Hello,

We sell household cleaning machines online and want to add a window cleaning robot. It should clean upright panes by itself, so that nobody has to lean out of a window. We expect to sell 50,000 a year.

It has to work and turn on framed panes from 350 x 350 mm upward, and leave no more than 10 mm uncleaned along a straight frame. Please keep it within 320 mm long, 160 mm wide and 90 mm off the glass, because many windows have shutters. It may weigh 1.25 kg without water. It should carry 50 ml of water and wet the glass itself, whichever way up it hangs.

We supply the mains adapter: 24 V, 3 A, 72 W, with a 5.5 x 2.1 mm plug to IEC 60130-10, a 9.5 mm barrel and an M8 locking nut. If the mains fails, the robot must stay on the pane for 20 minutes and sound an alarm. It will be sold with a 4 m safety rope. After a fall of that length it must still hang on the rope; take the jerk as 480 N.

Customers steer it with a remote control from either side of the glass, or start it with one button on the body, which must bear a push of 10 N. The cloths must come off for washing without tools.

Each robot travels as a single parcel and gets thrown about. Nothing may rattle, come loose or leak on arrival. Returned robots are repaired and sold again, so our workshop must be able to open one with an ordinary screwdriver and close it again without damage.

Kind regards

# The design

**What the pane demands**

With water, the robot weighs 1.20 kg x 9.81 = 11.8 N. It must hold that on wet glass while it moves, turn inside 350 mm, and keep its hold without mains. The other hard case is the 480 N jerk of the rope.

| Choice | Taken | Alternative | Why the alternative loses |
|---|---|---|---|
| Hold | fan suction | magnets through the glass | needs a second body outside, matched to the glass thickness |
| Travel | two turning cloth discs | tracked box, 320 x 160 mm | its diagonal is 358 mm, so it can't turn on a 350 mm pane |
| Suction | one fan between the discs | a fan above each drive | 45.7 mm to the gear lid's top + 41.6 mm of fan + 2.2 mm of cover = 89.5 mm, with no height for boards |
| Motor | flat, with a worm | upright, with spur gears | on a gear case as tall as this one, 45.7 + 38 + 4 for terminals + 2.2 = 89.9 mm, which leaves 0.1 mm for wires and play |

One disc grips while the body swings about it; the other slides and scrubs. Then they swap. The pads are 144 mm across on axes 146 mm apart, so 2 mm separates them and the robot is 290 mm long. They overhang the shell by 5 mm and meet the frame first.

**Grip and disc torque**

The fan is to hold 2,800 Pa. Each pad is flat out to 64.5 mm radius, so the most it can press with is 2,800 x π x 0.0645² = 37 N. Pressure falls off across the cloth; I expect 26 N, still to be tested. The gripping disc then needs a friction coefficient of 11.8 / 26 = 0.45 for the weight alone. With the body level, the weight also twists about that disc with 11.8 N x 73 mm = 0.86 N m, which the two pads' friction must share. This is the design's main risk.

Scrubbing at 37 N takes 37 x 43 mm (two thirds of the radius) = 1.6 N m times the friction coefficient. The drive's rating is 1.3 N m, enough up to a coefficient of 0.8. Swinging the body up from level takes 0.86 N m from the gripping disc's drive. At the rating that leaves 0.44 N m, or 3.0 N at 146 mm, to drag the other pad along, so that pad has to spin to slide easily. The glass sets a lower limit: the gripping pad holds 26 N x 43 mm = 1.1 N m times the coefficient, so the twist alone needs 0.77. Climbing is to be tested; if the wet cloth grips less, suction or weight must change.

**The disc drive**

- A 14 W motor at 6,700 rpm gives 0.020 N m. A two-start worm on 40 teeth, then 12 on 63 teeth, make 105 to 1. At an estimated 65% efficiency that is 1.36 N m at 64 rpm, and 0.48 m/s at the pad's edge.
- Without the spur pair, a single-start worm would need a 105-tooth wheel, over 73 mm across at module 0.7, with a lead angle of only 7 degrees.
- At the 2.0 N m peak the spur teeth carry 2.0 / 0.022 = 91 N, hence sintered steel. The worm wheel's teeth see 26 N, which acetal takes.
- The output shaft runs in a 688 ball bearing below the gear, which takes the suction thrust, and a bronze bush above it.
- The worm doesn't lock. Friction in the gears slows the disc, helped by the shorted motor while its bridge is awake; whether that holds it still is to be tested.

**Air**

Air passes through the cloths, the wheels' windows and two chassis ports into one chamber. A fixed rubber lip that runs on each wheel, squeezed 0.4 mm, seals the turning gap. The 64 mm impeller at 24,000 rpm has a rim speed of 80 m/s; 2,800 Pa is 0.36 of density times speed squared, which suits backward vanes. It needs 0.009 N m x 2,513 rad/s = 23 W; its motor is rated at 28 W. A chimney and two baffles lead the damp exhaust past the boards to the grilles in the handle.

**Water in any attitude**

A wick runs from the tank through a hose to the back of an ultrasonic mesh, so no pump is needed. With the tank end down it must lift water about 130 mm. That flow is unproven.

**Catching a fall**

The rope ties to an eye on the lead's socket. A 1.5 mm steel core in the lead ends in a swaged stop under a steel plate, which the pull presses against bosses in the cover. The core turns only at the cover's hole, so up to 480 N acts across the plate. At its slot, 240 N x 5.6 mm over a section modulus of 8.6 mm³ gives 156 MPa, a margin of 1.5 to the 235 MPa yield. That takes 3 mm of steel: a 2.5 mm plate would reach 224 MPa, and a margin of 1.05 is too thin for the part that keeps the robot off people below. The slot is 3 mm wide too, since a punch shouldn't be narrower than the sheet is thick. Two cover screws stand beside the anchor and take up to 240 N each.

**Pieces and processes**

At 50,000 a year, tools pay for nearly every shape.

| Pieces | Material | Process and what it asks |
|---|---|---|
| Chassis, cover, grilles, button, chamber lid, fan shroud, wheels, cloth rings, nozzle holder | ABS | injection moulded; drafted, walls about 2 mm |
| Gear cases and lids, impeller and its cover | PA6-GF30 | injection moulded; in the case, one slide lines up motor pilot and worm bush |
| Tank, tank lid | copolyester | injection moulded, then welded at a sharp ridge |
| Worm wheels | acetal | moulded blank, hobbed teeth |
| Output gears, pinions | sintered steel | pressed; no undercuts |
| Shaft bushes | sintered bronze | pressed, sized, oiled |
| Worms | 11SMnPb30 steel | turned in one chucking |
| Output shafts | stainless 303 | turned, flats and hexagon milled |
| Wheel seals | EPDM | pressed |
| Fill plug, nozzle ring | silicone | pressed; beads strip from the tool |
| Cloths | microfibre fabric | gathered and sewn |
| Chamber gasket, battery pad | foam | die cut |
| Lamp window | PC | die cut |
| Lead clamp | S235 steel | stamped, tumbled, plated |
| Three boards | FR4 | etched and placed |

Bought in: infrared remote, motors, ball bearings, worm bushes, battery, mesh, pressure sensor, switch, hoses, wick, lead with socket, rope, hook, elastic cord, pins, clips, O-rings, washers, nut and screws.

**Power and wiring**

The fan takes 1.2 A, both drives together are limited to 1.7 A, and logic and mesh take 0.05 A each: 3.0 A, all that the adapter gives. The 14.8 V battery feeds fan, logic and mesh, but not the drives. No wire crosses a turning joint. One infrared receiver looks through a window toward the glass, the other through the cover toward the room.

**Assembly and service**

Seals, lamp board, nozzle and the two finished drives go into the chassis, then tank, hose, fan, battery and main board. The cover is built up separately. Its wires lie in loops, so it can be plugged in while it stands beside the chassis. Eight screws from below close the shell. Wheels, pads and safety rope come last. The cloth rings snap on with six catches each; with them off, all eight screws can be reached and the wheels stay on.

**Check against the brief**

| Target | Verdict |
|---|---|
| 320 x 160 x 90 mm | met: 290 x 144 x 80 without the flexible lead |
| 1.25 kg | to be weighed: 1.15 kg, in which the battery's 0.13 kg is an estimate |
| 350 mm pane | to be tested: about its middle it turns in 290 mm, but about one disc it sweeps a radius of 146 + 72 = 218 mm, so it must turn in part swings |
| 10 mm along the frame | to be tested: 72 - 64.5 = 7.5 mm where a pad touches the frame, but its swings must be short enough to leave no deeper scallops between; round pads miss the corners |
| 50 ml of water | met only at nominal size: 50.9 ml of room, less 0.7 ml for wick and plug, leaves 50.2 ml. A moulding 0.1 mm low loses that 0.2 ml, so the tank must grow before tools are cut. With its lid 1.5 mm lower the tank would hold only about 48 ml; a bevel round the lid's top clears the cover's shoulder |
| Wetting in any attitude | to be tested |
| Adapter and plug | plug met: matching socket. Current to be measured: there is none to spare, and the fan's 1.2 A is an estimate; if it draws more, the drives' limit must drop |
| 20 minutes without mains | battery met by the sum: 1.1 Ah x 0.8 / 2.5 A, logic and mesh included, = 21 minutes at full fan load, even with cells worn to 80%; still to be tested at working load, as is the hold itself, since the drives then have no supply to brake with. A 0.65 Ah pack would last 16 minutes when new. The cover leaves little height, so the larger pack is longer instead: its 67 mm lie between two posts with 73 mm of room |
| Alarm | not shown: the fan runs on and the cover has sound holes, but the buzzer isn't in the model yet and must be chosen |
| 480 N jerk | to be tested: 156 MPa of bending in the 3 mm plate; cover, screws and knots need a drop test |
| Remote from both sides | to be tested: a receiver faces each side; the hand-held remote is a stock infrared one with its own key sheet, packed in the box. Remote and receivers are still to be added to the model |
| 10 N on the button | met at the screws: the push lands 3.5 mm beside the line of the board's two screws and pries on their bosses, so each takes 10 N x 5.8 / 2.3 / 2 = 13 N, or 0.4 MPa on its thread, where ABS bears some 20 MPa. The switch must be rated for the full 10 N too |
| Cloths off without tools | to be tested: six catches need no tool, but the pull that frees them has to be worked out |
| Parcel handling, no leaks | to be tested |
| Opening for repair | opening met: eight cross-head screws. Closing to be tested: their threads in ABS must survive repeated driving |
| 50,000 a year | tooled processes throughout suit it, but cycle and assembly times must first show it |

I accept two more trade-offs. The discs have no encoders, so motor current has to find the frame. The tank fills its height, so it can grow only by taking length from its neighbours. One hazard stays open: the fan can't fail without the robot falling into its rope, so the drop test must be passed before release.

design.py (build123d, millimetres) builds the pieces and their assembly, and ends with product, the parts list, where each made piece names the folder of its shop programs. Its other words: bodies: what moves as one, the first standing still; joins: how the copies of a body hold; joints: a tree, each at 0 in the pose drawn; flexible: thin and springy; stops: copies that meet at the end of a range; couples: gears, screws, belts and cables; cables: drawn only; order: each copy with the way it comes from, and how far; show: about six seconds of the product at work; stands: false if it is held, hung or bolted down; mounted: what a wall, door or bench holds; set: formed after fitting; beside: lies by the product; tube: a soft hose that may be pinched shut; in_place: wound, tied or threaded where it sits; yearly: how many are made in a year; spec: the ratings, loads, sizes and flows of such a product; drives: what moves each axis; tools: tool points with their payload; tolerances: datums, sizes and fits that matter, by piece. Part 1 of 3:

FILE: design.py
"""Twin-disc window cleaning robot: a fan holds it on the pane, and two worm-driven cloth discs scrub and walk."""

from functools import cache
from math import acos, atan2, cos, degrees, pi, radians, sin, sqrt, tan

from build123d import *

# Sizes stand in the robot's axes: X toward the button, Y across, Z away from the glass. POSE hangs it on an upright pane.

# Discs
DISC_X, PAD_R, PAD_H, PILE = 73, 72, 15, 5
STRETCH = 1.4  # by so much the ring is larger than the inside of the elastic cloth
RING_R, RING_SEAT_Z, RING_TOP_Z = 48, 7, 17.7
CATCHES, CATCH_W, CATCH_GAP, NOTCH_W, LUG_Z = 6, 5.6, 6.6, 22, 15.4
BARB_R, BARB_ANGLE, FINGER_T, STEP_W, STEP_Z = 45.45, 55, 1.3, 0.9, 16.6
CATCH_LEAD_IN, LUG_LEAD_IN = 1, 0.7  # they turn a ring that is offered 3 degrees off into its seat
HEM_D = 2  # the elastic in the cloth's hem
STUDS, STUD_R, STUD_D, STUD_H = 24, 61, 1, 0.8  # they grip the cloth's backing
WHEEL_R, WHEEL_TOP_Z, WHEEL_FLANGE_Z = 46, 18.9, 17.9
WHEEL_WEB_Z, WHEEL_RIBS, AIR_R, SPOKE_W, HUB_D, HUB_Z, HUB_FLOOR = 17.1, 12, (21, 32), 4.5, 17.4, 10, 2
COLLAR_R, COLLAR_Z = 45.4, 19.6
SEAL_R, SEAL_BODY, SEAL_LIP, SEAL_SQUEEZE = (40, 44.2), 1.5, 0.9, 0.4  # SEAL_R: the room between the two collars

# Shell
END_R, WAIST = 67, 60
WAIST_R = (DISC_X**2 + WAIST**2 - END_R**2) / (2 * (END_R - WAIST))
WAIST_ANGLE = degrees(atan2(DISC_X, WAIST + WAIST_R))
BASE_Z, SEAM_Z, SHOULDER_Z, DECK_Z, TOP_Z = 22, 38.5, 55.5, 58.5, 80
BASE_INSET, SHOULDER_INSET, DECK_INSET, SHOULDER_R, DECK_R, REVEAL = 1, 2.2, 5.2, 2, 330, 0.4
ARCH_R, ARCH_SPAN, CROWN_Y, FLANK_ANGLE, CROWN_EDGE, ARCH_BLEND = 305, 22, 23, 29, 2.5, 4
WALL, FLOOR_Z, LIP_H, DRAFT, SHUT_OFF, CORE_INSET = 2.2, 24, 2, 1, 3, 48
LIP_INSET, LIP_PLAY, RIB, STEEP = (1.25, 1.5, 2.5), 0.2, 1.6, 0.6  # the lip's root, tip and back; STEEP: the least draft
ANCHOR_X, ANCHOR_POST_Y = -127, 18.5  # the screws that carry a fall's jerk
POSTS = [(x * 106.5, y * 47) for x in (1, -1) for y in (1, -1)] + [(k * 24, -k * 52) for k in (1, -1)] + [(ANCHOR_X, y * ANCHOR_POST_Y) for y in (1, -1)]
POST_Z, POST_D, POST_BORE, POST_FLOOR, PILOT_L = 47, 9, 6.2, 2, 9.8
GRILLE_X, GRILLE_Z, GRILLE_RISE, GRILLE_BACK, GRILLE_DROP, GRILLE_PLAY = 69.5, 64.2, 5, 23.2, 1.6, 0.15
LEDGE_X, LEDGE_Y, LEDGE_SLANT, GRILLE_T, POCKET_WALL = 37.5, 25.4, 55, 1.3, 1.8
VENTS, VENT_PITCH, VENT_D, VENT_SINK, VENT_ROWS = 15, 5, 1.5, 0.35, (28.2, 26.7)
PEG_X, PEG_Y, PEG_D = 44, 25.7, 2
SOUND_X, SOUND_R, SOUND_D, DIMPLES, DIMPLE_D, DIMPLE_DEPTH = -89, 3.2, 0.8, 4, 2.2, 0.8
LEAD_X, LEAD_D, GROMMET_D, GROMMET_NECK, GROMMET_Z = -128, 5, 9.5, 7.5, (55.7, 58.7)
GROMMET_CORNER = 2  # its neck is square, and keeps the lead from turning in the cover
KEY_CORNERS, KEY_R, KEY_PROUD, KEY_BEVEL = [(78.5, -7.5), (90, 0), (78.5, 7.5)], 4, 0.8, (1.3, 0.6)
KEY_X, KEY_FLANGE_Z, KEY_TRAVEL, KEY_PLAY, KEY_FLOAT, KEY_GRIP, KEY_PILOT_L = 82.5, 61.3, 0.3, 0.25, 0.5, 0.2, 11
POD_X, POD_Y, POD_Z, POD_SLOPE = 13, (38.5, 57.5), 16, 35

# Screws for plastics: TAPPING 2.9 and 2.2
PILOT, CLEAR, BOSS_D = 2.3, 3.3, 6
SMALL_PILOT, SMALL_CLEAR, SMALL_BOSS_D, FILLED_PILOT = 1.7, 2.5, 4.6, 1.9  # FILLED_PILOT: in glass-filled nylon
WASHER_T = 0.5  # ISO 7089 M3

# Gear drive about its output shaft: worm 2 to 40, spur pair 12 to 63, in grease
MODULE, PINION_TEETH, GEAR_TEETH, SHIFT, BACKLASH = 0.7, 12, 63, 0.3, 0.08
WORM_STARTS, WORM_TEETH, WORM_D, LEAD_ANGLE = 2, 40, 5.6, 14.5
WORM_LEAD = round(WORM_STARTS * pi * MODULE / cos(radians(LEAD_ANGLE)), 3)
WORM_WHEEL_R = MODULE * WORM_TEETH / cos(radians(LEAD_ANGLE)) / 2
CLUSTER_ANGLE, CLUSTER_TURN, WORM_CENTRES = 62, 27.5, 17.3
CLUSTER = tuple(MODULE * (PINION_TEETH + GEAR_TEETH) / 2 * f(radians(CLUSTER_ANGLE)) for f in (cos, sin))
WORM_X, WORM_Y, WORM_Z = -3.3, CLUSTER[1] + WORM_CENTRES, 38.6
WORM_L, WORM_HUB_L, WORM_THREAD, WORM_NECK_D, WORM_JOURNAL_D = 28.8, 8.5, (12, 21.6), 3.7, 3
WORM_BORE, WORM_BORE_L, WORM_DRILL, WORM_DRILL_L = 3.15, 6.5, 3, 7.1  # the motor's shaft stops where the reamed bore ends
WORM_TURN, WORM_CHAMFER = 115, 0.4
WORM_BUSH_D, WORM_BUSH_L = 6, 4  # plain bush ISO 2795
WORM_BUSH_X = WORM_X + WORM_L - WORM_BUSH_L
GEAR_Z, GEAR_HUB_Z, GEAR_HUB_D, GEAR_WEB, GEAR_RIM_R = (28.6, 34.4), (31.5, 39.8), 12.2, 2, 18.8
PINION_Z, PINION_BORE, WORM_WHEEL_Z, SPLINE_GRIP = (28.2, 40.3), 3.05, (35.3, 41.9), 0.03
CASE_Z, CASE_TOP_Z, CASE_WALL, CASE_R, CLUSTER_CASE_R = 24.3, 44, 1.7, 25.4, 17.8
MOUNT_T, MOUNT_W, MOUNT_H, MOUNT_BORE = 3, 14, 24, 7.6  # the wall that the motor is screwed to; the worm passes its bore
SHELF_Y, SHELF_Z, SHELF_T = WORM_Y - 3, 33.3, 1.3  # under the worm the case steps up, out of the way of the lower motor screw
CASE_SCREWS, CASE_SEAT_Z = [(21.5, -20.5), (-21.5, -20.5), (-21.5, 20.5), (17, 51.3)], 33.5
CASE_PINS, CASE_PIN_D = [(0, -17), (-17, 0)], 3
PIN_D, PIN_L, PIN_Z = 3, 20, 25.2
SHAFT_D, SHAFT_FLATS, SHAFT_COLLAR_D, JOURNAL_D, SHAFT_Z = 8, 5.5, 10.5, 5, (12, 45.5)
HEX_FLATS, HEX_D, HEX_Z, HEX_CHAMFER = 12, 13.6, 20.7, 1.2  # the shaft's end in the wheel
SHAFT_CHAMFER, SHAFT_TAP, SHAFT_TAP_L, SHAFT_DRILL, SHAFT_DRILL_L = 0.5, 3, 10, 2.5, 12
SEAT_OVER, SLIP, CLIP_GROOVE_D, CLIP_GROOVE_W, CLIP_T = 0.006, 0.04, 6, 0.8, 0.7  # groove for DIN 6799 size 6
BEARING_D, BEARING_W, BEARING_Z = 16, 5, 24.2  # ball bearing 688, with rubber seals
BUSH_D, BUSH_FLANGE_D, BUSH_FLANGE_T, BUSH_Z = 8, 11, 1.5, (40.2, 45.7)
SEAT_PLAY, CRUSH_RIBS, CRUSH_D, CRUSH = 0.08, 9, 1, 0.16  # the moulded seat is wider than the bearing, and tight across its ribs
O_RING_D, O_RING_T = 20, 2
MOTOR_X, MOTOR_D, MOTOR_L, MOTOR_BOSS_D, MOTOR_BOSS_L, MOTOR_HOLES, MOTOR_SHAFT_D = -6, 27.7, 38, 10, 2, 16, 3.175  # RS-385 frame
MOTOR_ROOM_D, MOTOR_ROOM_Z, MOTOR_TAP, MOTOR_TAP_L, MOTOR_CLEAR, TERMINAL_R = 19, (-29, -7), 2.5, 4, 2.7, 9

# Fan and air chamber
CHAMBER, CHAMBER_R, CHAMBER_WALL, CHAMBER_Z = (90, 47), 7, 1.8, 31
GASKET_W, GASKET_T, LID_Z, LID_T = 3.4, 2, 32.4, 1.8
FAN_SCREWS = [(x * 37, y * 17) for x in (1, -1) for y in (1, -1)]
PORT_R, PORT_X, PORT_W, INLET_R, TAP_X, TAP_Z = 38.8, 42.6, 25, 11.5, -41, 34.7
IMPELLER_R, EYE_R, VANES, VANE_Z, IMPELLER_T, IMPELLER_HUB_Z = 32, 13.3, 9, (36.4, 41.2), 1.4, 37
SHROUD_R, SHROUD_Z, SHROUD_WALL, SHROUD_EAR_T, OUTLETS, OUTLET_R = 37, 48, 1.8, 1.8, 8, (25, 34.4)
FAN_MOTOR_D, FAN_MOTOR_L, FAN_BOSS_D, FAN_HOLES_R, FAN_SHAFT_D, FAN_FLAT = 36, 25, 12, 11, 4, 1.5
FAN_ROOM_D, FAN_ROOM_Z, FAN_SPINDLE_D, FAN_HOLES_N, FAN_TAP, FAN_TAP_L = 15, (6, 20), 6, 3, 3, 5.5
VANE_LINE, VANE_T, COVER_T = ((14.5, 0), (23.5, -37), (31.2, -66)), 1.4, 1.2  # the line as radius and angle
PEGGED_VANES, VANE_PEGS, VANE_PEG_D = 3, (0.3, 0.8), 1.2  # VANE_PEGS: shares of the vane's length
EYE_GAP, EYE_RING_R = 0.4, (15.2, 16.3)  # two narrow gaps in a row check the air that runs back to the eye
LAND_R, LAND_H, GATE_R = (29.5, 31.5), 0.8, 4.8  # the rings on the impeller's back: for balancing, and for the mould's gate
CHIMNEY_Z, BAFFLE_X, BAFFLE_Z, BAFFLE_T, WIRE_NOTCH, WIRE_ANGLE = 58.5, 37.9, 59, 1.5, (7, 3.5), 218  # they lead the damp exhaust past the boards to the grilles

# Tank and spray
WINDOW_Y, WINDOW_Z, TANK_SEAM_Z = 35, 29, 37.2
TANK_X, TANK_Y, TANK_R, TANK_TOP_Z, TANK_BEVEL, TANK_WALL = 105, 41.5, 63.4, 56, 1.6, 2  # TANK_BEVEL clears the cover's shoulder
TANK_SCREWS, TANK_EAR_T = [(101.3, y * 8) for y in (1, -1)], 2
WELD_STEP, WELD_TRAP, WELD_RIDGE = 1.2, 0.3, 0.4  # the lid's tongue stays WELD_TRAP off the step's floor
SUMP_R, SUMP_Y, SUMP_Z, FILL_X, FILL_D = (49, 61.5), 17.5, 19.6, 128, 6
PLUG_W, PLUG_T, TAB_Y, TAB_W, TAB_LIFT = 9.6, 1.2, (5, 11), 6, 1.8
TETHER_Y, TETHER_W, TETHER_D = -10, 4.4, 2.5
BREATHER_D, LIP_SQUEEZE = 0.4, 0.15  # LIP_SQUEEZE: of each of the two lips that hold the piezo plate
NOZZLE_Y, NOZZLE_Z, NOZZLE_TILT, NOZZLE_D = -48, 14.5, 40, 19
NOZZLE_SCREWS, NOZZLE_BOSS_Z = [(x * 14, -52) for x in (1, -1)], (16, 26.2)
PIEZO_D, PIEZO_S, SPOUT_R, SPOUT_S, FLANGE_S, EAR_T = 16, (1.3, 2), 7, 3.2, (6.3, 8.9), 2.6
HOSE_D, HOSE_BORE, HOSE_BEND, HOSE_S, SPIGOT_D, SPIGOT_L = 7, 4, 7, 22.2, 4.8, 6
WICK_D, WICK_SQUEEZE, WICK_WAY = 3, 0.3, [(132, 0), (122, 32), (109, 37)]  # its way along the tank's wall
AIR_HOSE_D, AIR_HOSE_BORE, TAP_D, TAP_BORE, HOSE_BARB = 4.5, 2.5, 2.9, 1.2, 0.3
OUTLET = (NOZZLE_Y + HOSE_S * cos(radians(NOZZLE_TILT)), NOZZLE_Z + HOSE_S * sin(radians(NOZZLE_TILT)))

# Electrics
BOARD_T, BOARD_R, BOARD_X, BOARD_Y, BOARD_Z = 1.6, 2, (-120, -46), 28, 49.5
BOARD_BOSSES = [(-13, 16), (-10, -18), (20, 19), (15, -14)]
BOARD_SCREWS = [(-DISC_X - x, -y) for x, y in BOARD_BOSSES]
SENSOR_X, SENSOR_W, SENSOR_H, SENSOR_PORT_H = -53.5, 7, 3.5, 10
SOCKETS = {  # mouth on the board's edge, and the way it faces
    **{name: (BOARD_X[1], y, 0) for name, y in (("lamp", 20.5), ("drive A", 9.7), ("drive B", -9), ("key", -22.4))},
    "fan": (-71, -BOARD_Y, 270), "nozzle": (-81.6, -BOARD_Y, 270), "supply": (-115, BOARD_Y, 90), "battery": (-105, BOARD_Y, 90)}
KEY_BOARD, KEY_BOARD_X, KEY_BOARD_Z = (24, 38), 80, 52.3
KEY_SCREWS, KEY_SOCKET = [(86, y * 15) for y in (1, -1)], (KEY_BOARD_X - KEY_BOARD[0] / 2, -8, 180)
LAMP_BOARD, LAMP_Y, LAMP_Z, LAMP_SOCKET_Y = (37, 14), 48, 29, 51.6
LAMP_SCREWS = [(x * 15.3, LAMP_Y) for x in (1, -1)]
LENS, LENS_Y, LENS_T, POD_WALL = (16, 7), 46, 1, 1.8
SWITCH_W, SWITCH_H, PLUNGER_D, PLUNGER_Z, STEM_D = 6, 3.5, 3.5, (1.7, 7), 5.3  # the usual 6 x 6 tactile switch
CELL_D, BATTERY_L, BATTERY_X, BATTERY_Y, PAD, PAD_T, PAD_SQUEEZE, PAD_RIB_PITCH = 14.5, 67, -65.5, 42.8, (36, 12), 3, 0.3, 7
BATTERY_RIBS = [  # each wall, then its gusset: x and y from the pack's middle, length, width, height
    (BATTERY_L / 2 + 1.1, -8, RIB, 10, 9), (BATTERY_L / 2 + 3.6, -8, 5, RIB, 8), (20, -CELL_D - 1, 8, RIB, 9), (20, -CELL_D - 3, RIB, 4, 8), (5, CELL_D + 1, 6, RIB, 9), (5, CELL_D + 4.1, RIB, 6, 8)]
CLAMP_Z, CLAMP_T, CLAMP_W, CLAMP_L, CLAMP_SLOT = 44, 3, 11, 25.4, 3
CLAMP_SCREWS = [(ANCHOR_X, y * 8) for y in (1, -1)]
CORE_D, FERRULE_D, FERRULE_L, JACKET_Z = 1.5, 6.5, 7, 52  # the lead's steel core, its swaged stop, and where its jacket ends

# The lead's end and the safety rope
INLET_D, INLET_L, NOSE_D, NOSE_L, EYE = 19, 40, 8, 8, (-13, 28)
NOSE_SUNK, BARREL_DEPTH = 3, 10  # the nose is moulded in, and takes the 9.5 long barrel of a 5.5 x 2.1 plug (IEC 60130-10)
HOOK_L, HOOK_W, HOOK_WIRE, GATE_SEAM, GATE_RIVET = 50, 25, 5, 0.3, 2

POSE = Plane((0, 0, PAD_R), x_dir=(0, -1, 0), z_dir=(1, 0, 0)).location
DRIVES = [Pos(DISC_X, 0), Pos(-DISC_X, 0) * Rot(Z=180)]
MOTOR = Plane((MOTOR_X, WORM_Y, WORM_Z), x_dir=(0, 1, 0), z_dir=(1, 0, 0)).location
MOTOR_SCREWS = PolarLocations(MOTOR_HOLES / 2, 2, 90)
INLET = Pos(-160, PAD_R - INLET_D / 2, 52) * Rot(Y=190) * Rot(Z=180)
HOOK = Pos(-208, PAD_R - HOOK_WIRE / 2, 24) * Rot(X=90) * Rot(Z=80)
NOZZLE = Pos(0, NOZZLE_Y, NOZZLE_Z) * Rot(X=NOZZLE_TILT - 90)
ON_ZERO = (Align.CENTER, Align.CENTER, Align.MIN)
CUT = Mode.SUBTRACT


# Features that many pieces share
def turned(points, mode=Mode.ADD):
    """An outline of (r, z) revolved about Z, at each of the current locations."""
    with BuildPart() as feature:
        with BuildSketch(Plane.XZ):
            Polygon(*points, align=None)
        revolve(axis=Axis.Z)
    add(feature.part, mode=mode)


def post(d, root, tip, mode=Mode.ADD, draft=DRAFT):
    """A boss or cored hole, d across at its tip and wider toward its root."""
    turned([(0, root), (d / 2 + abs(tip - root) * tan(radians(draft)), root), (d / 2, tip), (0, tip)], mode)


def rod(d, z0, z1, mode=Mode.ADD):
    post(d, z0, z1, mode, draft=0)


def drafted(face, root, tip, mode=Mode.ADD, draft=DRAFT):
    """A flat outline drawn from the height root to the height tip; it narrows on the way."""
    with BuildPart() as feature:
        extrude(Pos(Z=root) * (face if face.normal_at().Z > 0 else -face), amount=abs(tip - root), taper=draft)
        if tip < root:
            mirror(about=Plane.XY.offset(root), mode=Mode.REPLACE)
    add(feature.part, mode=mode)


def oblong(x, y, length, width, r=0):
    with BuildSketch() as s, Locations((x, y)):
        RectangleRounded(length, width, r) if r else Rectangle(length, width)
    return s.face()


def pilots(d, mouth, floor, draft=STEEP):
    """A cored hole with a lead-in, d across at half its depth."""
    way, taper = 0.5 if floor > mouth else -0.5, (abs(floor - mouth) - 0.5) / 2 * tan(radians(draft))
    turned([(0, mouth), (d / 2 + 0.35, mouth), (d / 2 + taper, mouth + way), (d / 2 - taper, floor), (0, floor)], CUT)


def spigot(d, bore, root, sunk):
    """A barbed hose tail that stands on a wall, sunk thick, and its bore through that wall."""
    r, tip = d / 2, root + SPIGOT_L
    turned([(0, root - sunk / 2), (r, root - sunk / 2), (r, tip - 2.8), (r + HOSE_BARB, tip - 2.8), (r + HOSE_BARB, tip - 2.5), (r - 0.1, tip), (0, tip)])
    rod(bore, root - sunk, tip, CUT)


def peg(d, root, under, staked):
    """A peg that hangs from root through a wall whose far face is at under, and is headed hot there."""
    rod(d, under if staked else under - 1.5 * d, root)
    if staked:
        post(1.5 * d, under, under - d / 2, draft=25)


def flatted(d, flats):
    with BuildSketch() as s:
        Circle(d / 2)
        Rectangle(2 * d, flats, mode=Mode.INTERSECT)
    return s.face()


def hexagon(d, flats):
    with BuildSketch() as s:
        RegularPolygon(flats / 2, 6, major_radius=False)
        Circle(d / 2, mode=Mode.INTERSECT)
    return s.face()


def teeth(module, count, shift, backlash, helix=0):
    """An involute gear's outline at 20 degrees, with rounded roots and a tooth on +X."""
    pitch_r = module * count / cos(radians(helix)) / 2
    pressure = atan2(tan(radians(20)), cos(radians(helix)))
    base_r, tip_r, root_r = pitch_r * cos(pressure), pitch_r + module * (1 + shift), pitch_r - module * (1.25 - shift)
    involute = lambda a: tan(a) - a
    half = lambda r: (pi / 2 + 2 * shift * tan(radians(20)) - backlash / module) / count + involute(pressure) - involute(acos(min(base_r / r, 1)))
    round_r = root_r + module / 4
    foot_r, edges = max(base_r, round_r), []
    flank = [foot_r, (2 * foot_r + tip_r) / 3, tip_r]
    for k in range(count):
        at = lambda r, a: Vector(r * cos(2 * pi * k / count + a), r * sin(2 * pi * k / count + a))
        edges += [Edge.make_three_point_arc(*(at(r, side * half(r)) for r in flank)) for side in (-1, 1)]
        edges += [Edge.make_line(at(round_r, side * half(foot_r)), at(foot_r, side * half(foot_r))) for side in (-1, 1) if foot_r > round_r]
        edges += [Edge.make_line(at(tip_r, -half(tip_r)), at(tip_r, half(tip_r))), Edge.make_three_point_arc(at(round_r, half(foot_r)), at(root_r, pi / count), at(round_r, 2 * pi / count - half(foot_r)))]
    return Face(Wire.combine(edges)[0])


# The skin
def plan(inset):
    """The waisted outline of the shell, drawn in by inset."""
    r, waist = END_R - inset, WAIST - inset
    x, y = DISC_X - r * sin(radians(WAIST_ANGLE)), r * cos(radians(WAIST_ANGLE))
    with BuildSketch() as s:
        with BuildLine():
            for k in (1, -1):
                ThreePointArc((k * x, k * y), (k * (DISC_X + r), 0), (k * x, -k * y))
                ThreePointArc((k * x, -k * y), (0, -k * waist), (-k * x, -k * y))
        make_face()
    return s.face()


def shell_body(profile):
    """A section of (inset, z) carried round the two ends and the two waists, with the middle filled."""
    low, high = profile.bounding_box().min.Y, profile.bounding_box().max.Y
    edge = Pos(DISC_X, 0) * Rot(Z=90 + WAIST_ANGLE) * Plane((END_R, 0, 0), x_dir=(-1, 0, 0), z_dir=(0, 1, 0)).location * profile
    with BuildPart() as p:
        end = revolve(edge, Axis((DISC_X, 0, 0), (0, 0, -1)), 180 + 2 * WAIST_ANGLE, mode=Mode.PRIVATE)
        waist = revolve(edge, Axis((0, WAIST + WAIST_R, 0), (0, 0, -1)), 2 * WAIST_ANGLE, mode=Mode.PRIVATE)
        drafted(plan(CORE_INSET), low, high, draft=0)
        with PolarLocations(0, 2):
            add([end, waist])
    return p.part


def wall_section(*points):
    return Face(Wire.make_polygon([(CORE_INSET, points[0][1]), *points, (CORE_INSET, points[-1][1])]))


def deck_z(inset):
    return DECK_Z + sqrt(DECK_R**2 - (END_R - inset) ** 2) - sqrt(DECK_R**2 - (END_R - DECK_INSET) ** 2)


def arch(wall):
    """The raised handle: a domed crown between two leaning flanks."""
    r, foot = ARCH_R - wall, ARCH_R - 26
    crown = CROWN_Y - wall * tan(radians(45 - FLANK_ANGLE / 2))
    edge = sqrt(r * r - crown * crown)
    wide = crown + (edge - foot) * tan(radians(FLANK_ANGLE))
    with BuildPart() as p:
        with BuildSketch(Plane((0, 0, TOP_Z - ARCH_R), x_dir=(0, 1, 0), z_dir=(cos(radians(ARCH_SPAN)), 0, sin(radians(ARCH_SPAN))))) as s:
            with BuildLine():
                ThreePointArc((-crown, edge), (0, r), (crown, edge))
                Polyline((crown, edge), (wide, foot), (-wide, foot), (-crown, edge))
            make_face()
            fillet(s.vertices().group_by(Axis.Y)[-1], max(CROWN_EDGE - wall, 1))
        revolve(axis=Axis((0, 0, TOP_Z - ARCH_R), (0, 1, 0)), revolution_arc=2 * ARCH_SPAN)
        split(bisect_by=Plane.XY.offset(SHOULDER_Z))
    return p.part


@cache
def cover_body(wall=0):
    """The cover as one solid; with a wall, the room inside it."""
    low = SEAM_Z + REVEAL - wall
    shoulder, deck = (SHOULDER_INSET + wall, SHOULDER_Z - 0.4 * wall), (DECK_INSET + 0.4 * wall, deck_z(DECK_INSET + 0.4 * wall) - wall)
    with BuildSketch() as s:
        with BuildLine():
            Polyline((CORE_INSET, deck_z(CORE_INSET) - wall), (CORE_INSET, low), (0.87 * wall, low), shoulder, deck)
            ThreePointArc(deck, (25, deck_z(25) - wall), (CORE_INSET, deck_z(CORE_INSET) - wall))
        make_face()
        fillet([s.vertices().sort_by_distance((*corner, 0))[0] for corner in (shoulder, deck)], SHOULDER_R - wall / 2)
    with BuildPart() as p:
        add(shell_body(s.face()))
        add(handle := arch(wall))
        if not wall:
            foot = [e for e in p.edges() if DECK_Z < (e @ 0.5).Z < deck_z(CORE_INSET) and handle.shell().distance_to(e @ 0.5) < 0.01]
            fillet(foot, ARCH_BLEND)
    return p.part


@cache
def grille_pocket(grow=0):
    """The notch in the arch's +Y flank that a grille fills."""
    x, z, back = GRILLE_X + grow, GRILLE_Z - grow, GRILLE_BACK - grow
    with BuildPart() as p:
        with BuildSketch(Plane.XZ) as side:
            Polygon((-x, z), (x, z), (x + 2, TOP_Z + 4), (-x - 2, TOP_Z + 4), align=None)
            fillet(side.vertices().group_by(Axis.Y)[0], GRILLE_RISE + grow)
        extrude(amount=-40)
        drafted(oblong(0, back - 1 + 15, 2 * x + 1.6, 30, 5 + grow), TOP_Z + 3, z - 1, Mode.INTERSECT, 2.5)
    return p.part


def key_plan(grow):
    with BuildSketch() as s:
        Polygon(*KEY_CORNERS, align=None)
        offset(amount=KEY_R + grow)
    return s.face()


def grommet_neck():
    return oblong(0, 0, GROMMET_NECK, GROMMET_NECK, GROMMET_CORNER)


def crown(proud):
    """What lies under the arch's crown, raised by proud."""
    return Solid.make_sphere(ARCH_R + proud, Plane((0, 0, TOP_Z - ARCH_R), x_dir=(0, 0, -1), z_dir=(0, 1, 0)))


def make_cover():
    with BuildPart() as room:
        add(cover_body(WALL))
        with PolarLocations(0, 2):
            add(grille_pocket(POCKET_WALL), mode=CUT)
        with Locations(*POSTS):
            post(BOSS_D, TOP_Z, POST_Z, CUT)
        with Locations(*KEY_SCREWS):
            post(SMALL_BOSS_D, TOP_Z, KEY_BOARD_Z + BOARD_T, CUT)
        drafted(key_plan(KEY_PLAY + 1.9), TOP_Z, KEY_FLANGE_Z + KEY_FLOAT, CUT)  # guide collar
        with Locations((LEAD_X, 0)):
            post(GROMMET_D + 2, TOP_Z, GROMMET_Z[0], CUT)
        with Locations(*CLAMP_SCREWS):  # the lead's anchor: ribs tie its bosses to the end wall and to the two posts beside them
            post(BOSS_D, DECK_Z + 4, CLAMP_Z + CLAMP_T, CUT)
        for x, y in CLAMP_SCREWS:
            drafted(oblong(x - 7, y, 14, RIB), DECK_Z + 2, POST_Z + 0.5, CUT, STEEP)
        with GridLocations(0, ANCHOR_POST_Y + CLAMP_SCREWS[0][1], 1, 2):
            drafted(oblong(ANCHOR_X, 0, RIB, ANCHOR_POST_Y - CLAMP_SCREWS[0][1]), DECK_Z + 2, POST_Z + 0.5, CUT, STEEP)
        with PolarLocations(BAFFLE_X, 2):  # baffles across the arch
            drafted(oblong(0, 0, BAFFLE_T, 2 * SHROUD_R), TOP_Z, BAFFLE_Z, CUT, STEEP)
        with GridLocations(0, PAD_RIB_PITCH, 1, 2):  # ribs that press on the battery's pad
            drafted(oblong(BATTERY_X, BATTERY_Y, PAD[0] - 2, RIB), DECK_Z + 4, FLOOR_Z + 2 * CELL_D + (1 - PAD_SQUEEZE) * PAD_T, CUT)
    with BuildPart() as p:
        add(cover_body())
        add(room.part, mode=CUT)
        add(shell_body(wall_section((LIP_INSET[0] - LIP_PLAY, SEAM_Z), (LIP_INSET[1] - LIP_PLAY + 0.05, SEAM_Z + LIP_H + 2 * LIP_PLAY))), mode=CUT)  # rebate for the chassis's lip
        with PolarLocations(0, 2):
            add(grille_pocket(), mode=CUT)
            drafted(oblong(0, sum(VENT_ROWS) / 2, 2 * LEDGE_X - 1, 3.4, 1), GRILLE_Z - POCKET_WALL - 0.2, GRILLE_Z + 1, CUT, 0)
            with Locations((PEG_X, PEG_Y), (-PEG_X, PEG_Y)):
                rod(PEG_D + 0.2, GRILLE_Z - POCKET_WALL - 0.2, GRILLE_Z + 1, CUT)
        drafted(key_plan(KEY_PLAY + 0.05), KEY_FLANGE_Z - 1, TOP_Z, CUT, STEEP)
        for at in PolarLocations(SOUND_R, DIMPLES):  # the buzzer's holes
            x, y = SOUND_X + at.position.X, at.position.Y
            with Locations((x, y)):
                rod(DIMPLE_D, TOP_Z - ARCH_R + sqrt(ARCH_R**2 - x * x) - DIMPLE_DEPTH, TOP_Z, CUT)
                rod(SOUND_D, DECK_Z, TOP_Z, CUT)
        with Locations((LEAD_X, 0)):
            drafted(grommet_neck(), *GROMMET_Z, CUT, 0)
            post(GROMMET_D + 0.3, TOP_Z, GROMMET_Z[1], CUT)
        with Locations(*POSTS):
            pilots(PILOT, POST_Z, POST_Z + PILOT_L)
        with Locations(*CLAMP_SCREWS):
            pilots(PILOT, CLAMP_Z + CLAMP_T, CLAMP_Z + CLAMP_T + PILOT_L)
        with Locations(*KEY_SCREWS):
            pilots(SMALL_PILOT, KEY_BOARD_Z + BOARD_T, KEY_BOARD_Z + BOARD_T + KEY_PILOT_L)
    return p.part


def grille_blank():
    return Pos(Z=-GRILLE_PLAY) * grille_pocket(-GRILLE_PLAY)


def make_grille(staked=True):
    floor = GRILLE_Z + GRILLE_T
    with BuildSketch() as field, Locations((0, LEDGE_Y + 7.8)):  # the sunk field round the holes, with slanted ends
        Trapezoid(2 * LEDGE_X + 6, 8, LEDGE_SLANT, align=(Align.CENTER, Align.MIN), rotation=180)
        fillet(field.vertices().group_by(Axis.Y)[0], 1.5)
    with BuildPart() as p:
        add(grille_blank())
        add(cover_body(), mode=Mode.INTERSECT)
        add(crown(-GRILLE_DROP), mode=Mode.INTERSECT)
        with BuildSketch(Plane.YZ):  # finger scoop
            with BuildLine():
                ThreePointArc((GRILLE_BACK + 0.9, TOP_Z), (GRILLE_BACK + 2.5, floor + 4.5), (GRILLE_BACK + 6.5, floor + 0.3))
                Polyline((GRILLE_BACK + 6.5, floor + 0.3), (40, floor + 0.3), (40, TOP_Z), (GRILLE_BACK + 0.9, TOP_Z))
            make_face()
        extrude(amount=GRILLE_X + 2, both=True, mode=CUT)
        drafted(field.face(), TOP_Z - 3, floor, CUT)
        for row, y in enumerate(VENT_ROWS):
            with Locations((0, y)), GridLocations(VENT_PITCH, 0, VENTS - row, 1):
                turned([(0, GRILLE_Z), (VENT_D / 2, GRILLE_Z), (VENT_D / 2, floor - VENT_SINK), (VENT_D / 2 + VENT_SINK, floor), (0, floor)], CUT)
        with Locations((PEG_X, PEG_Y), (-PEG_X, PEG_Y)):
            peg(PEG_D, GRILLE_Z, GRILLE_Z - POCKET_WALL, staked)
    return p.part


def make_button():
    plunger_z = KEY_BOARD_Z + BOARD_T + PLUNGER_Z[1]
    flange_z, stem_z = KEY_FLANGE_Z - 1.2, plunger_z - 2.7
    with BuildPart() as hollow:
        drafted(key_plan(-1.5), flange_z, TOP_Z)
        add(crown(KEY_PROUD - 1.6), mode=Mode.INTERSECT)
        with Locations((KEY_X, 0)):
            post(STEM_D, TOP_Z - 8, stem_z, CUT)  # stem
    with BuildPart() as p:
        drafted(key_plan(0), KEY_FLANGE_Z, TOP_Z, draft=STEEP)
        add(crown(KEY_PROUD), mode=Mode.INTERSECT)
        top = p.faces().filter_by(GeomType.SPHERE)[0]
        chamfer(top.edges(), *KEY_BEVEL, reference=top)
        drafted(key_plan(1.5), flange_z, KEY_FLANGE_Z, draft=0)  # flange that keeps it in the cover
        add(hollow.part, mode=CUT)
        with Locations((KEY_X, 0)):  # the stem is slit into two jaws that grip the switch's plunger
            post(STEM_D, flange_z, stem_z)
            drafted(flatted(PLUNGER_D + 0.1, PLUNGER_D - KEY_GRIP), stem_z, plunger_z, CUT, 0)
            post(PLUNGER_D - KEY_GRIP, stem_z, stem_z + 0.4, CUT, 40)
            post(2.3, plunger_z, plunger_z + 6.7, CUT)
            drafted(oblong(0, 0, STEM_D + 1, 1.2), stem_z, stem_z + 7, CUT, STEEP)
    return p.part


def pod_body(wall):
    """The lamp pod under the +Y waist; with a wall, the room in it."""
    lean = (BASE_Z - POD_Z) * tan(radians(POD_SLOPE))
    with BuildPart() as p:
        drafted(oblong(0, sum(POD_Y) / 2, 2 * (POD_X - wall), POD_Y[1] - POD_Y[0] - 2 * wall, 4 - wall), FLOOR_Z, POD_Z + wall, draft=3)
        with Locations(Pos(0, POD_Y[1] - lean - 1.2 * wall, POD_Z) * Rot(X=-POD_SLOPE)):
            Box(40, 10, 40, align=(Align.CENTER, Align.MIN, Align.CENTER), mode=CUT)
    return p.part


def sump_plan(grow):
    with BuildSketch() as s:
        with Locations((DISC_X, 0)):
            Circle(SUMP_R[1] + grow)
            Circle(SUMP_R[0] - grow, mode=CUT)
        with Locations((FILL_X, 0)):
            Rectangle(30, 2 * (SUMP_Y + grow), mode=Mode.INTERSECT)
        fillet(s.vertices(), 3 + grow)
    return s.face()


def chamber_plan(grow):
    return oblong(0, 0, CHAMBER[0] + 2 * grow, CHAMBER[1] + 2 * grow, CHAMBER_R + grow)


def window_notch():
    with BuildPart() as p:
        drafted(oblong(DISC_X + END_R - 5, 0, 25, 2 * WINDOW_Y + 0.8), SEAM_Z + LIP_H, WINDOW_Z, draft=SHUT_OFF)  # its ends lean for the mould
    return p.part


def on_drives(points):
    return [drive * Pos(*point) for drive in DRIVES for point in points]


def make_chassis():
    with BuildSketch() as wall:
        add(wall_section((BASE_INSET, BASE_Z), (0, SEAM_Z), (LIP_INSET[0], SEAM_Z), (LIP_INSET[1], SEAM_Z + LIP_H)))
        fillet(wall.vertices().sort_by_distance((BASE_INSET, BASE_Z, 0))[0], 1.2)
    with BuildPart() as chamber:
        drafted(chamber_plan(0.1), FLOOR_Z, CHAMBER_Z)
        drafted(chamber_plan(-CHAMBER_WALL), CHAMBER_Z, FLOOR_Z, CUT)
    with BuildSketch() as port:
        with Locations((DISC_X, 0)):
            Circle(PORT_R)
        with Locations((PORT_X - 10, 0)):
            Rectangle(20, PORT_W, mode=Mode.INTERSECT)
        fillet(port.vertices(), 2)
    with BuildPart() as p:
        add(shell_body(wall.face()))
        add(shell_body(wall_section((BASE_INSET + WALL, FLOOR_Z), (LIP_INSET[2], SEAM_Z + LIP_H))), mode=CUT)
        add(window_notch(), mode=CUT)
        drafted(sump_plan(0.4), BASE_Z, FLOOR_Z, CUT, 0)
        # Seal collars, shaft holes and air ports
        with Locations(*DRIVES):
            turned([(SEAL_R[0] - 1.1, BASE_Z), (SEAL_R[0] - 1.05, COLLAR_Z), (SEAL_R[0] - 0.3, COLLAR_Z), (SEAL_R[0], BASE_Z - SEAL_BODY), (SEAL_R[0], BASE_Z)])
            turned([(SEAL_R[1] + 0.1, BASE_Z), (SEAL_R[1] + 0.2, COLLAR_Z), (COLLAR_R, COLLAR_Z), (COLLAR_R + 0.2, BASE_Z)])
            rod(HEX_D + 1, BASE_Z, FLOOR_Z, CUT)
        with PolarLocations(0, 2):
            drafted(port.face(), BASE_Z, FLOOR_Z, CUT, 0)
        # Lamp pod and nozzle seat
        add(pod_body(0))
        add(pod_body(POD_WALL), mode=CUT)
        drafted(oblong(0, LENS_Y, LENS[0] - 3, LENS[1] - 3, 1.5), POD_Z, POD_Z + POD_WALL, CUT, 0)
        drafted(oblong(0, NOZZLE_Y + 5.2, NOZZLE_D + 1, 25, 2), BASE_Z, FLOOR_Z, CUT, 0)
        with Locations(*NOZZLE_SCREWS):
            post(BOSS_D + 0.5, BASE_Z, NOZZLE_BOSS_Z[0], draft=4)
            post(BOSS_D, FLOOR_Z, NOZZLE_BOSS_Z[1])
            pilots(PILOT, NOZZLE_BOSS_Z[1], NOZZLE_BOSS_Z[0] + 1.5)
        # Air chamber, bosses and ribs
        add(chamber.part)
        for places, top in ((FAN_SCREWS, LID_Z), (on_drives(CASE_SCREWS), CASE_SEAT_Z), (TANK_SCREWS, TANK_SEAM_Z - TANK_EAR_T)):
            with Locations(*places):
                post(BOSS_D - 0.2, FLOOR_Z, top)
                pilots(PILOT, top, FLOOR_Z - 0.5)
        with Locations(*LAMP_SCREWS):
            post(SMALL_BOSS_D, FLOOR_Z, LAMP_Z)
            pilots(SMALL_PILOT, LAMP_Z, FLOOR_Z - 0.5)
        with Locations(*POSTS):
            post(POST_D, FLOOR_Z, POST_Z, draft=STEEP)
            post(POST_BORE, BASE_Z, POST_Z - POST_FLOOR, CUT, STEEP)
            rod(CLEAR, POST_Z - POST_FLOOR, POST_Z, CUT)
        with Locations(*on_drives(CASE_PINS)):
            turned([(0, FLOOR_Z), (CASE_PIN_D / 2, FLOOR_Z), (CASE_PIN_D / 2, FLOOR_Z + 1.8), (CASE_PIN_D / 2 - 0.4, FLOOR_Z + 2.3), (0, FLOOR_Z + 2.3)])
        with BuildPart(mode=Mode.PRIVATE) as saddle:
            drafted(oblong(MOTOR_X - MOTOR_L + 6, WORM_Y, 1.5, 18), FLOOR_Z, FLOOR_Z + 3.5)
            with Locations(MOTOR):
                rod(MOTOR_D + 0.2, -MOTOR_L, 0, CUT)
        with Locations(*DRIVES):
            add(saddle.part)
        for x, y, length, width, height in BATTERY_RIBS:
            with GridLocations(2 * x, 0, 2, 1):
                drafted(oblong(BATTERY_X, BATTERY_Y + y, length, width), FLOOR_Z, FLOOR_Z + height, draft=STEEP)
    return p.part


# The discs
def catch_ledge():
    """The step in the wheel's rim that a catch grips."""
    with BuildPart() as p:
        drafted(oblong(WHEEL_R - STEP_W + 2, 0, 4, CATCH_GAP), STEP_Z, WHEEL_TOP_Z, draft=0)
    return p.part


def across_rim(*half):
    """An outline of (y, z), mirrored about Z and drawn through the rim."""
    with BuildPart() as p:
        with BuildSketch(Plane.YZ.offset(RING_R)):
            Polygon(*half, *((-y, z) for y, z in reversed(half)), align=None)
        extrude(amount=4, both=True)
    return p.part


def make_wheel():
    """A ribbed dish with air windows between its spokes."""
    inner, side, gap = WHEEL_R - 2, NOTCH_W / 2 - 0.25, CATCH_GAP / 2
    with BuildPart() as lug:
        turned([(inner + 1, LUG_Z), (RING_R - 0.1, LUG_Z), (RING_R, WHEEL_FLANGE_Z), (inner + 1, WHEEL_FLANGE_Z)])
        add(across_rim((side - LUG_LEAD_IN, LUG_Z), (side, LUG_Z + LUG_LEAD_IN), (side, WHEEL_TOP_Z)), mode=Mode.INTERSECT)
        add(across_rim((gap + CATCH_LEAD_IN, LUG_Z), (gap, LUG_Z + CATCH_LEAD_IN), (gap, WHEEL_TOP_Z)), mode=CUT)
    with BuildSketch() as windows:
        Circle(AIR_R[1])
        Circle(AIR_R[0], mode=CUT)
        with PolarLocations(sum(AIR_R) / 2, WHEEL_RIBS, 180 / WHEEL_RIBS):
            Rectangle(AIR_R[1] - AIR_R[0] + 2, SPOKE_W, mode=CUT)
        fillet(windows.vertices(), 2)
    with BuildPart() as p:
        turned([(0, WHEEL_WEB_Z), (inner, WHEEL_WEB_Z), (inner + 0.2, RING_SEAT_Z), (WHEEL_R - 0.5, RING_SEAT_Z), (WHEEL_R - 0.1, RING_SEAT_Z + 1), (WHEEL_R + 0.1, WHEEL_FLANGE_Z),
                (RING_R, WHEEL_FLANGE_Z), (RING_R, WHEEL_TOP_Z), (0, WHEEL_TOP_Z)])
        extrude(windows.sketch, amount=WHEEL_TOP_Z, mode=CUT)
        with PolarLocations(0, CATCHES):
            add(lug.part)
            add(catch_ledge(), mode=CUT)
        with PolarLocations(0, WHEEL_RIBS, 180 / WHEEL_RIBS):
            drafted(oblong(inner / 2 + 4.5, 0, inner - 7, 1.4), WHEEL_WEB_Z, HUB_Z + 0.5, draft=0.8)
        post(HUB_D, WHEEL_WEB_Z, HUB_Z)
        post(HUB_D, WHEEL_TOP_Z, HEX_Z)
        drafted(hexagon(HEX_D + 0.3, HEX_FLATS + 0.2), HEX_Z, HUB_Z + HUB_FLOOR, CUT, STEEP)
        chamfer(p.faces().sort_by(Axis.Z)[-1].inner_wires().edges(), 0.3)
        rod(SHAFT_TAP + 0.4, HUB_Z, HUB_Z + HUB_FLOOR, CUT)
    return p.part


def make_cloth_ring():
    """The collar with its six catches."""
    bore, rim, top, tip, side = WHEEL_R + 0.2, PAD_R - PILE + STRETCH, PAD_H - PILE, WHEEL_TOP_Z - 0.2, NOTCH_W / 2
    ramp = lambda r: (r, STEP_Z + (WHEEL_R + 0.1 - r) / tan(radians(BARB_ANGLE)))
    with BuildPart() as catch:
        turned([(bore, RING_SEAT_Z), (bore + FINGER_T, RING_SEAT_Z), (bore + FINGER_T - 0.12, tip), (bore + 0.2, tip), (BARB_R, STEP_Z + 0.8), ramp(BARB_R), ramp(bore + 0.1)])
        add(across_rim((CATCH_W / 2 + 0.55, RING_SEAT_Z), (CATCH_W / 2, tip - CATCH_LEAD_IN), (CATCH_W / 2 - CATCH_LEAD_IN, tip)), mode=Mode.INTERSECT)
    with BuildPart() as p:
        with BuildSketch(Plane.XZ) as s:
            Polygon((WHEEL_R - 2.5, PILE), (rim, PILE), (rim, top), (rim - 2.5, top), (rim - 2.6, RING_SEAT_Z), (RING_R + 0.1, RING_SEAT_Z), (RING_R - 0.1, RING_TOP_Z),
                    (bore + 0.2, RING_TOP_Z), (bore, RING_SEAT_Z), (WHEEL_R - 2.5, RING_SEAT_Z), align=None)
            fillet(s.vertices().group_by(Axis.X)[-1], 2)
        revolve(axis=Axis.Z)
        with PolarLocations(0, CATCHES):
            add(across_rim((side - 0.2, RING_SEAT_Z), (side, RING_TOP_Z - LUG_LEAD_IN), (side + LUG_LEAD_IN, RING_TOP_Z)), mode=CUT)
            add(catch.part)
        with PolarLocations(0, 2 * CATCHES, 90 / CATCHES):
            drafted(oblong((RING_R + rim) / 2 - 1, 0, rim - RING_R - 1, 1.2), RING_SEAT_Z, top - 0.5)
        with PolarLocations(STUD_R, STUDS):
            post(STUD_D, PILE, PILE - STUD_H, draft=20)
    return p.part


def pad_body(inset):
    with BuildPart() as p:
        with BuildSketch(Plane.XZ):
            with Locations((0, PAD_H / 2)):
                SlotOverall(2 * (PAD_R - inset), PAD_H - 2 * inset)
            split(bisect_by=Plane.YZ)
        revolve(axis=Axis.Z)
    return p.part


def cloth_room():
    """What the cloth is stretched over: the ring's flange, and its collar, up which the hem turns."""
    with BuildPart() as p:
        add(pad_body(PILE))
        rod(2 * RING_R + 0.4, PILE, PAD_H + 2 * PILE)
        fillet(p.faces().filter_by(Plane.XY).sort_by(Axis.Z)[1].inner_wires().edges(), PILE + 0.2)
    return p.part


def make_cloth():
    """A microfibre bonnet; its elastic hem closes round the ring's collar."""
    with BuildPart() as p:
        add(pad_body(0))
        add(cloth_room(), mode=CUT)
    return p.part


def make_hem_elastic():
    """It is sewn into the cloth's hem under tension, and draws it in round the ring's collar."""
    with BuildPart() as p:
        Torus(RING_R + HEM_D / 2, HEM_D / 2)
    return p.part


def make_wheel_seal():
    """A greased V-ring on the inner collar. Its lip rests on the wheel with about 2 N, and the vacuum draws it tighter."""
    r, foot = SEAL_R[0] + SEAL_BODY, BASE_Z - SEAL_BODY
    reach, slant, lip = foot - WHEEL_TOP_Z + SEAL_SQUEEZE, SEAL_LIP * sqrt(0.5), WHEEL_TOP_Z - SEAL_SQUEEZE
    root = r + 0.3 - 2 * slant
    with BuildPart() as p:
        turned([(SEAL_R[0], BASE_Z), (SEAL_R[0], foot), (root, foot), (root + reach, lip), (root + reach + slant, lip + slant), (r, foot + 0.3), (r, BASE_Z)])
    return p.part


# The gear drive
def case_plan(inside):
    """The gear case's outline, or that of its room: output gear, cluster and worm."""
    inset = CASE_WALL if inside else 0
    back, front = (MOTOR_X + MOUNT_T, WORM_BUSH_X) if inside else (MOTOR_X + 0.3, WORM_BUSH_X + WORM_BUSH_L + CASE_WALL + 0.6)
    side = WORM_Y + MOUNT_W / 2 - inset
    with BuildSketch() as s:
        Circle(CASE_R - inset)
        with Locations(CLUSTER):
            Circle(CLUSTER_CASE_R - inset)
        Polygon((back, CLUSTER[1]), (front, CLUSTER[1]), (front, side), (back, side), align=None)
        fillet(s.vertices(), 1)
    return s.face()


def case_room():
    """It is deep round the spur pair, and shallow round the worm."""
    with BuildPart() as p:
        drafted(case_plan(True), CASE_TOP_Z, CASE_Z + CASE_WALL, draft=STEEP)
        drafted(oblong(CLUSTER[0], SHELF_Y - CASE_WALL + 10, 50, 20), CASE_Z, SHELF_Z + SHELF_T, CUT, STEEP)
    return p.part


def mount_holes():
    """About the motor's axis: the pilot for its boss, the way for the worm, the seat of the worm's bush, and the screw holes."""
    mouth, seat, r = WORM_BUSH_X - MOTOR_X, WORM_BUSH_X + WORM_BUSH_L - MOTOR_X, (WORM_BUSH_D - 0.06) / 2
    pilot, way = MOTOR_BOSS_D / 2 + 0.03, MOUNT_BORE / 2
    with BuildPart() as p:
        turned([(0, 0), (pilot + 0.3, 0), (pilot, 0.3), (pilot, MOTOR_BOSS_L + 0.2), (way, MOTOR_BOSS_L + 0.2), (way, MOUNT_T + 1), (r + 0.4, MOUNT_T + 1), (r + 0.4, mouth - 0.2), (r, mouth + 0.4), (r, seat),
                (r - 1, seat), (r - 1, seat + 0.6), (0, seat + 0.6)])
        with MOTOR_SCREWS:
            rod(MOTOR_CLEAR, 0, MOUNT_T)
    return p.part


def ear(at, toward, width):
    """A round-ended strip from a screw's place, 5 long, toward a point."""
    way = (Vector(*toward) - Vector(*at)).normalized()
    with BuildSketch() as s:
        SlotCenterPoint(Vector(*at) + way * 2.5, at, width)
    return s.face()


def case_ears(width):
    return [ear(at, CLUSTER if at[1] > CLUSTER[1] else (0, 0), width) for at in CASE_SCREWS]

def make_gear_case():
    """The bearing is pressed into ribs, and lies captive between its seat's shoulder and the chassis. The motor's pilot and the worm's bush lie in one line."""
    floor, seat, r = CASE_Z + CASE_WALL, BEARING_Z + BEARING_W, (BEARING_D + SEAT_PLAY) / 2
    with BuildPart() as p:
        drafted(case_plan(False), CASE_TOP_Z, CASE_Z, draft=STEEP)
        drafted(oblong(CLUSTER[0], SHELF_Y + 10, 50, 20), CASE_Z, SHELF_Z, CUT, STEEP)
        for root, tip in ((CASE_TOP_Z, WORM_Z + MOUNT_H / 2), (CASE_TOP_Z, SHELF_Z), (SHELF_Z, WORM_Z - MOUNT_H / 2)):
            drafted(oblong(MOTOR_X + MOUNT_T / 2 - 1, WORM_Y, MOUNT_T + 2, MOUNT_W if root == CASE_TOP_Z else MOUNT_W - 1), root, tip, draft=STEEP)
        drafted(oblong(MOTOR_X - 2, WORM_Y, 4, MOUNT_W), CASE_Z, WORM_Z + MOUNT_H / 2, CUT, 0)
        for web in case_ears(2.4):
            drafted(web, CASE_TOP_Z, CASE_SEAT_Z, draft=STEEP)
        with Locations(*CASE_SCREWS):
            post(BOSS_D, CASE_TOP_Z, CASE_SEAT_Z)
            post(CLEAR - 0.1, CASE_SEAT_Z, CASE_TOP_Z, CUT, STEEP)
        add([case_room(), MOTOR * mount_holes()], mode=CUT)
        turned([(0, floor), (O_RING_D / 2 + 4.3, floor), (O_RING_D / 2 + 4.2, floor + 1.1), (BEARING_D / 2 + 2.1, floor + 1.1), (BEARING_D / 2 + 2, seat + 1.5), (0, seat + 1.5)])
        turned([(0, CASE_Z), (BEARING_D / 2 + 0.4, CASE_Z), (r, CASE_Z + 0.4), (r, seat), (BEARING_D / 2 - 0.9, seat), (BEARING_D / 2 - 0.9, seat + 1.5), (0, seat + 1.5)], CUT)
        with PolarLocations((BEARING_D - CRUSH + CRUSH_D) / 2, CRUSH_RIBS):
            turned([(0, CASE_Z + 0.5), (CRUSH_D / 4, CASE_Z + 0.5), (CRUSH_D / 2, CASE_Z + 1.2), (CRUSH_D / 2, seat), (0, seat)])
        turned([(O_RING_D / 2, CASE_Z), (O_RING_D / 2 + 2.7, CASE_Z), (O_RING_D / 2 + 2.7, FLOOR_Z + 0.75 * O_RING_T), (O_RING_D / 2, FLOOR_Z + 0.75 * O_RING_T)], CUT)
        with Locations(CLUSTER):
            post(PIN_D + 4, floor, PINION_Z[0] - 0.15)
            pilots(PIN_D + 0.05, PINION_Z[0] - 0.15, PIN_Z, 0)  # the pin lies captive between this floor and the lid's
        with Locations(*CASE_PINS):
            rod(CASE_PIN_D + 0.3, CASE_Z, floor, CUT)
    return p.part


def make_gear_lid():
    top, pilot = CASE_TOP_Z + CASE_WALL, CASE_R - CASE_WALL - 0.1
    with BuildSketch() as s:
        add([case_plan(False), *case_ears(BOSS_D + 0.6)])
        add([oblong(MOTOR_X, WORM_Y + 1, 2 * MOUNT_T + 0.4, MOUNT_W + 2.4), oblong(MOTOR_X + MOUNT_T, WORM_Y, 5, 5.6)], mode=CUT)  # round the motor's wall and its upper screw
        with Locations(*CASE_SCREWS):
            Circle(CLEAR / 2, mode=CUT)
    with BuildPart() as p:
        drafted(s.face(), CASE_TOP_Z, top, draft=0)
        with BuildSketch(Plane.XZ.rotated((0, 0, CLUSTER_ANGLE + 40))):  # the pilot that centres the lid
            Polygon((pilot, CASE_TOP_Z), (pilot, CASE_TOP_Z - 1.2), (pilot - 0.3, CASE_TOP_Z - 1.6), (pilot - 1.3, CASE_TOP_Z - 1.6), (pilot - 1.4, CASE_TOP_Z), align=None)
        revolve(axis=Axis.Z, revolution_arc=280)
        post(BUSH_D + 4, CASE_TOP_Z, BUSH_Z[0] + BUSH_FLANGE_T)
        pilots(BUSH_D - 0.08, BUSH_Z[0] + BUSH_FLANGE_T, top, 0)  # the bush's flange lies captive between this boss and the gear
        with Locations(CLUSTER):
            post(PIN_D + 3.4, CASE_TOP_Z, WORM_WHEEL_Z[1] + 0.25)
            post(PIN_D + 3, top, top + 1.2)
            pilots(PIN_D + 0.05, WORM_WHEEL_Z[1] + 0.25, PIN_Z + PIN_L + 0.4, 0)
        with Locations(*BOARD_BOSSES):
            post(SMALL_BOSS_D, top, BOARD_Z)
            post(SMALL_BOSS_D - 1, CASE_TOP_Z, CASE_TOP_Z - 1.2)
            pilots(FILLED_PILOT, BOARD_Z, CASE_TOP_Z)
    return p.part


def gear_outline():
    return Rot(Z=180) * teeth(MODULE, GEAR_TEETH, -SHIFT, BACKLASH)


def gear_bore():
    return flatted(SHAFT_D + 0.04, SHAFT_FLATS + 0.06)


def make_output_gear():
    with BuildPart() as p:
        drafted(gear_outline(), *GEAR_Z, draft=0)
        rod(2 * GEAR_RIM_R, GEAR_Z[0], GEAR_Z[1] - GEAR_WEB, CUT)
        rod(GEAR_HUB_D, *GEAR_HUB_Z)
        drafted(gear_bore(), *GEAR_HUB_Z, CUT, 0)
        chamfer(p.faces().filter_by(Plane.XY).filter_by(lambda f: abs(f.center().Z - GEAR_HUB_Z[0]) < 0.01)[0].inner_wires().edges(), 0.3)
    return p.part


def pinion_outline():
    return teeth(MODULE, PINION_TEETH, SHIFT, BACKLASH)


def make_pinion():
    """Its teeth are chamfered at both ends: below to find the mesh, above to enter the worm wheel."""
    (low, high), pitch = PINION_Z, MODULE * PINION_TEETH / 2
    with BuildPart() as p:
        drafted(pinion_outline(), low, high, draft=0)
        turned([(0, low), (pitch - 0.3, low), (pitch + 1.2, low + 0.7), (pitch + 1.2, high - 0.7), (pitch - 0.3, high), (0, high)], Mode.INTERSECT)
        rod(PINION_BORE, low, high, CUT)
        chamfer(p.edges().filter_by(GeomType.CIRCLE).filter_by(lambda e: e.is_closed and e.radius < PIN_D), 0.3)
    return p.part


def make_worm_wheel(hobbed=True):
    """It is pressed on to the pinion's teeth, as far as its floor; its own helical teeth are hobbed into the moulding."""
    low, high = WORM_WHEEL_Z
    twist, hub, rim = degrees((high - low) * tan(radians(LEAD_ANGLE)) / WORM_WHEEL_R), MODULE * PINION_TEETH / 2 + 2.7, WORM_WHEEL_R - 2.8
    wheel = teeth(MODULE, WORM_TEETH, 0, BACKLASH, LEAD_ANGLE)
    with BuildPart() as p:
        if hobbed:
            loft([Pos(Z=z) * Rot(Z=k * twist / 2) * wheel for k, z in ((-1, low), (0, WORM_Z), (1, high))], ruled=True)
        else:
            post(2 * (WORM_WHEEL_R + MODULE), high, low, draft=STEEP)
        for face, web in ((low, WORM_Z - GEAR_WEB / 2), (high, WORM_Z + GEAR_WEB / 2)):
            turned([(hub, face), (rim, face), (rim - 0.1, web), (hub + 0.1, web)], CUT)
        drafted(teeth(MODULE, PINION_TEETH, SHIFT - SPLINE_GRIP / MODULE, BACKLASH + SPLINE_GRIP), low, PINION_Z[1], CUT, 0)
        rod(PIN_D + 0.4, PINION_Z[1], high, CUT)
    return p.part


def worm_groove():
    """Root radius, and the groove's widths at the root and at the tip."""
    root = WORM_D / 2 - 1.25 * MODULE
    width = lambda r: WORM_LEAD / WORM_STARTS / 2 + BACKLASH + 2 * (r - WORM_D / 2) * tan(radians(20))
    return root, width(root), width(WORM_D / 2 + MODULE)


def make_worm():
    """Its hub is pressed on the motor's shaft, and its journal runs in a bush in the case."""
    tip, neck, journal, c = WORM_D / 2 + MODULE, WORM_NECK_D / 2, (WORM_JOURNAL_D - SLIP) / 2, WORM_CHAMFER
    (start, end), (root, narrow, wide) = WORM_THREAD, worm_groove()
    wide += 0.4 * tan(radians(20))
    groove = Face(Wire.make_polygon([(root, 0, -narrow / 2), (tip + 0.2, 0, -wide / 2), (tip + 0.2, 0, wide / 2), (root, 0, narrow / 2)]))
    turn = Solid.sweep(groove, Wire(Edge.make_helix(WORM_LEAD, WORM_LEAD, root)), is_frenet=True)
    with BuildPart() as p:
        turned([(WORM_BORE / 2 + c, 0), (tip - c, 0), (tip, c), (tip, WORM_HUB_L), (neck, WORM_HUB_L), (neck, start), (tip - c, start), (tip, start + c), (tip, end - c), (tip - c, end),
                (journal, end), (journal, WORM_L - c), (journal - c, WORM_L), (0, WORM_L), (0, WORM_DRILL_L + 0.3 * WORM_DRILL), (WORM_DRILL / 2, WORM_DRILL_L), (WORM_DRILL / 2, WORM_BORE_L),
                (WORM_BORE / 2, WORM_BORE_L), (WORM_BORE / 2, c)])
        for k in range(3):
            with Locations((0, 0, start - wide + k * WORM_LEAD)), PolarLocations(0, WORM_STARTS):
                add(turn, mode=CUT, clean=False)
    return p.part


def stub_profile():
    """The output shaft's wheel end as (r, z), before its hexagon is milled."""
    r, tip = HEX_D / 2, SHAFT_Z[0]
    return [(r - HEX_CHAMFER, tip), (r, tip + HEX_CHAMFER), (r, HEX_Z)]


def journal_profile():
    """Its other end, from the tip: the journal, the gear's seat, the bearing's seat and the collar."""
    journal, gear, seat, tip, step = (JOURNAL_D - SLIP) / 2, (SHAFT_D - SLIP) / 2, (SHAFT_D + SEAT_OVER) / 2, SHAFT_Z[1], BEARING_Z + BEARING_W
    return [(journal - SHAFT_CHAMFER, tip), (journal, tip - SHAFT_CHAMFER), (journal, GEAR_HUB_Z[1]), (gear - SHAFT_CHAMFER, GEAR_HUB_Z[1]), (gear, GEAR_HUB_Z[1] - SHAFT_CHAMFER),
            (gear, step + CLIP_GROOVE_W), (seat, step), (seat, BEARING_Z), (SHAFT_COLLAR_D / 2, BEARING_Z), (SHAFT_COLLAR_D / 2, HEX_Z)]
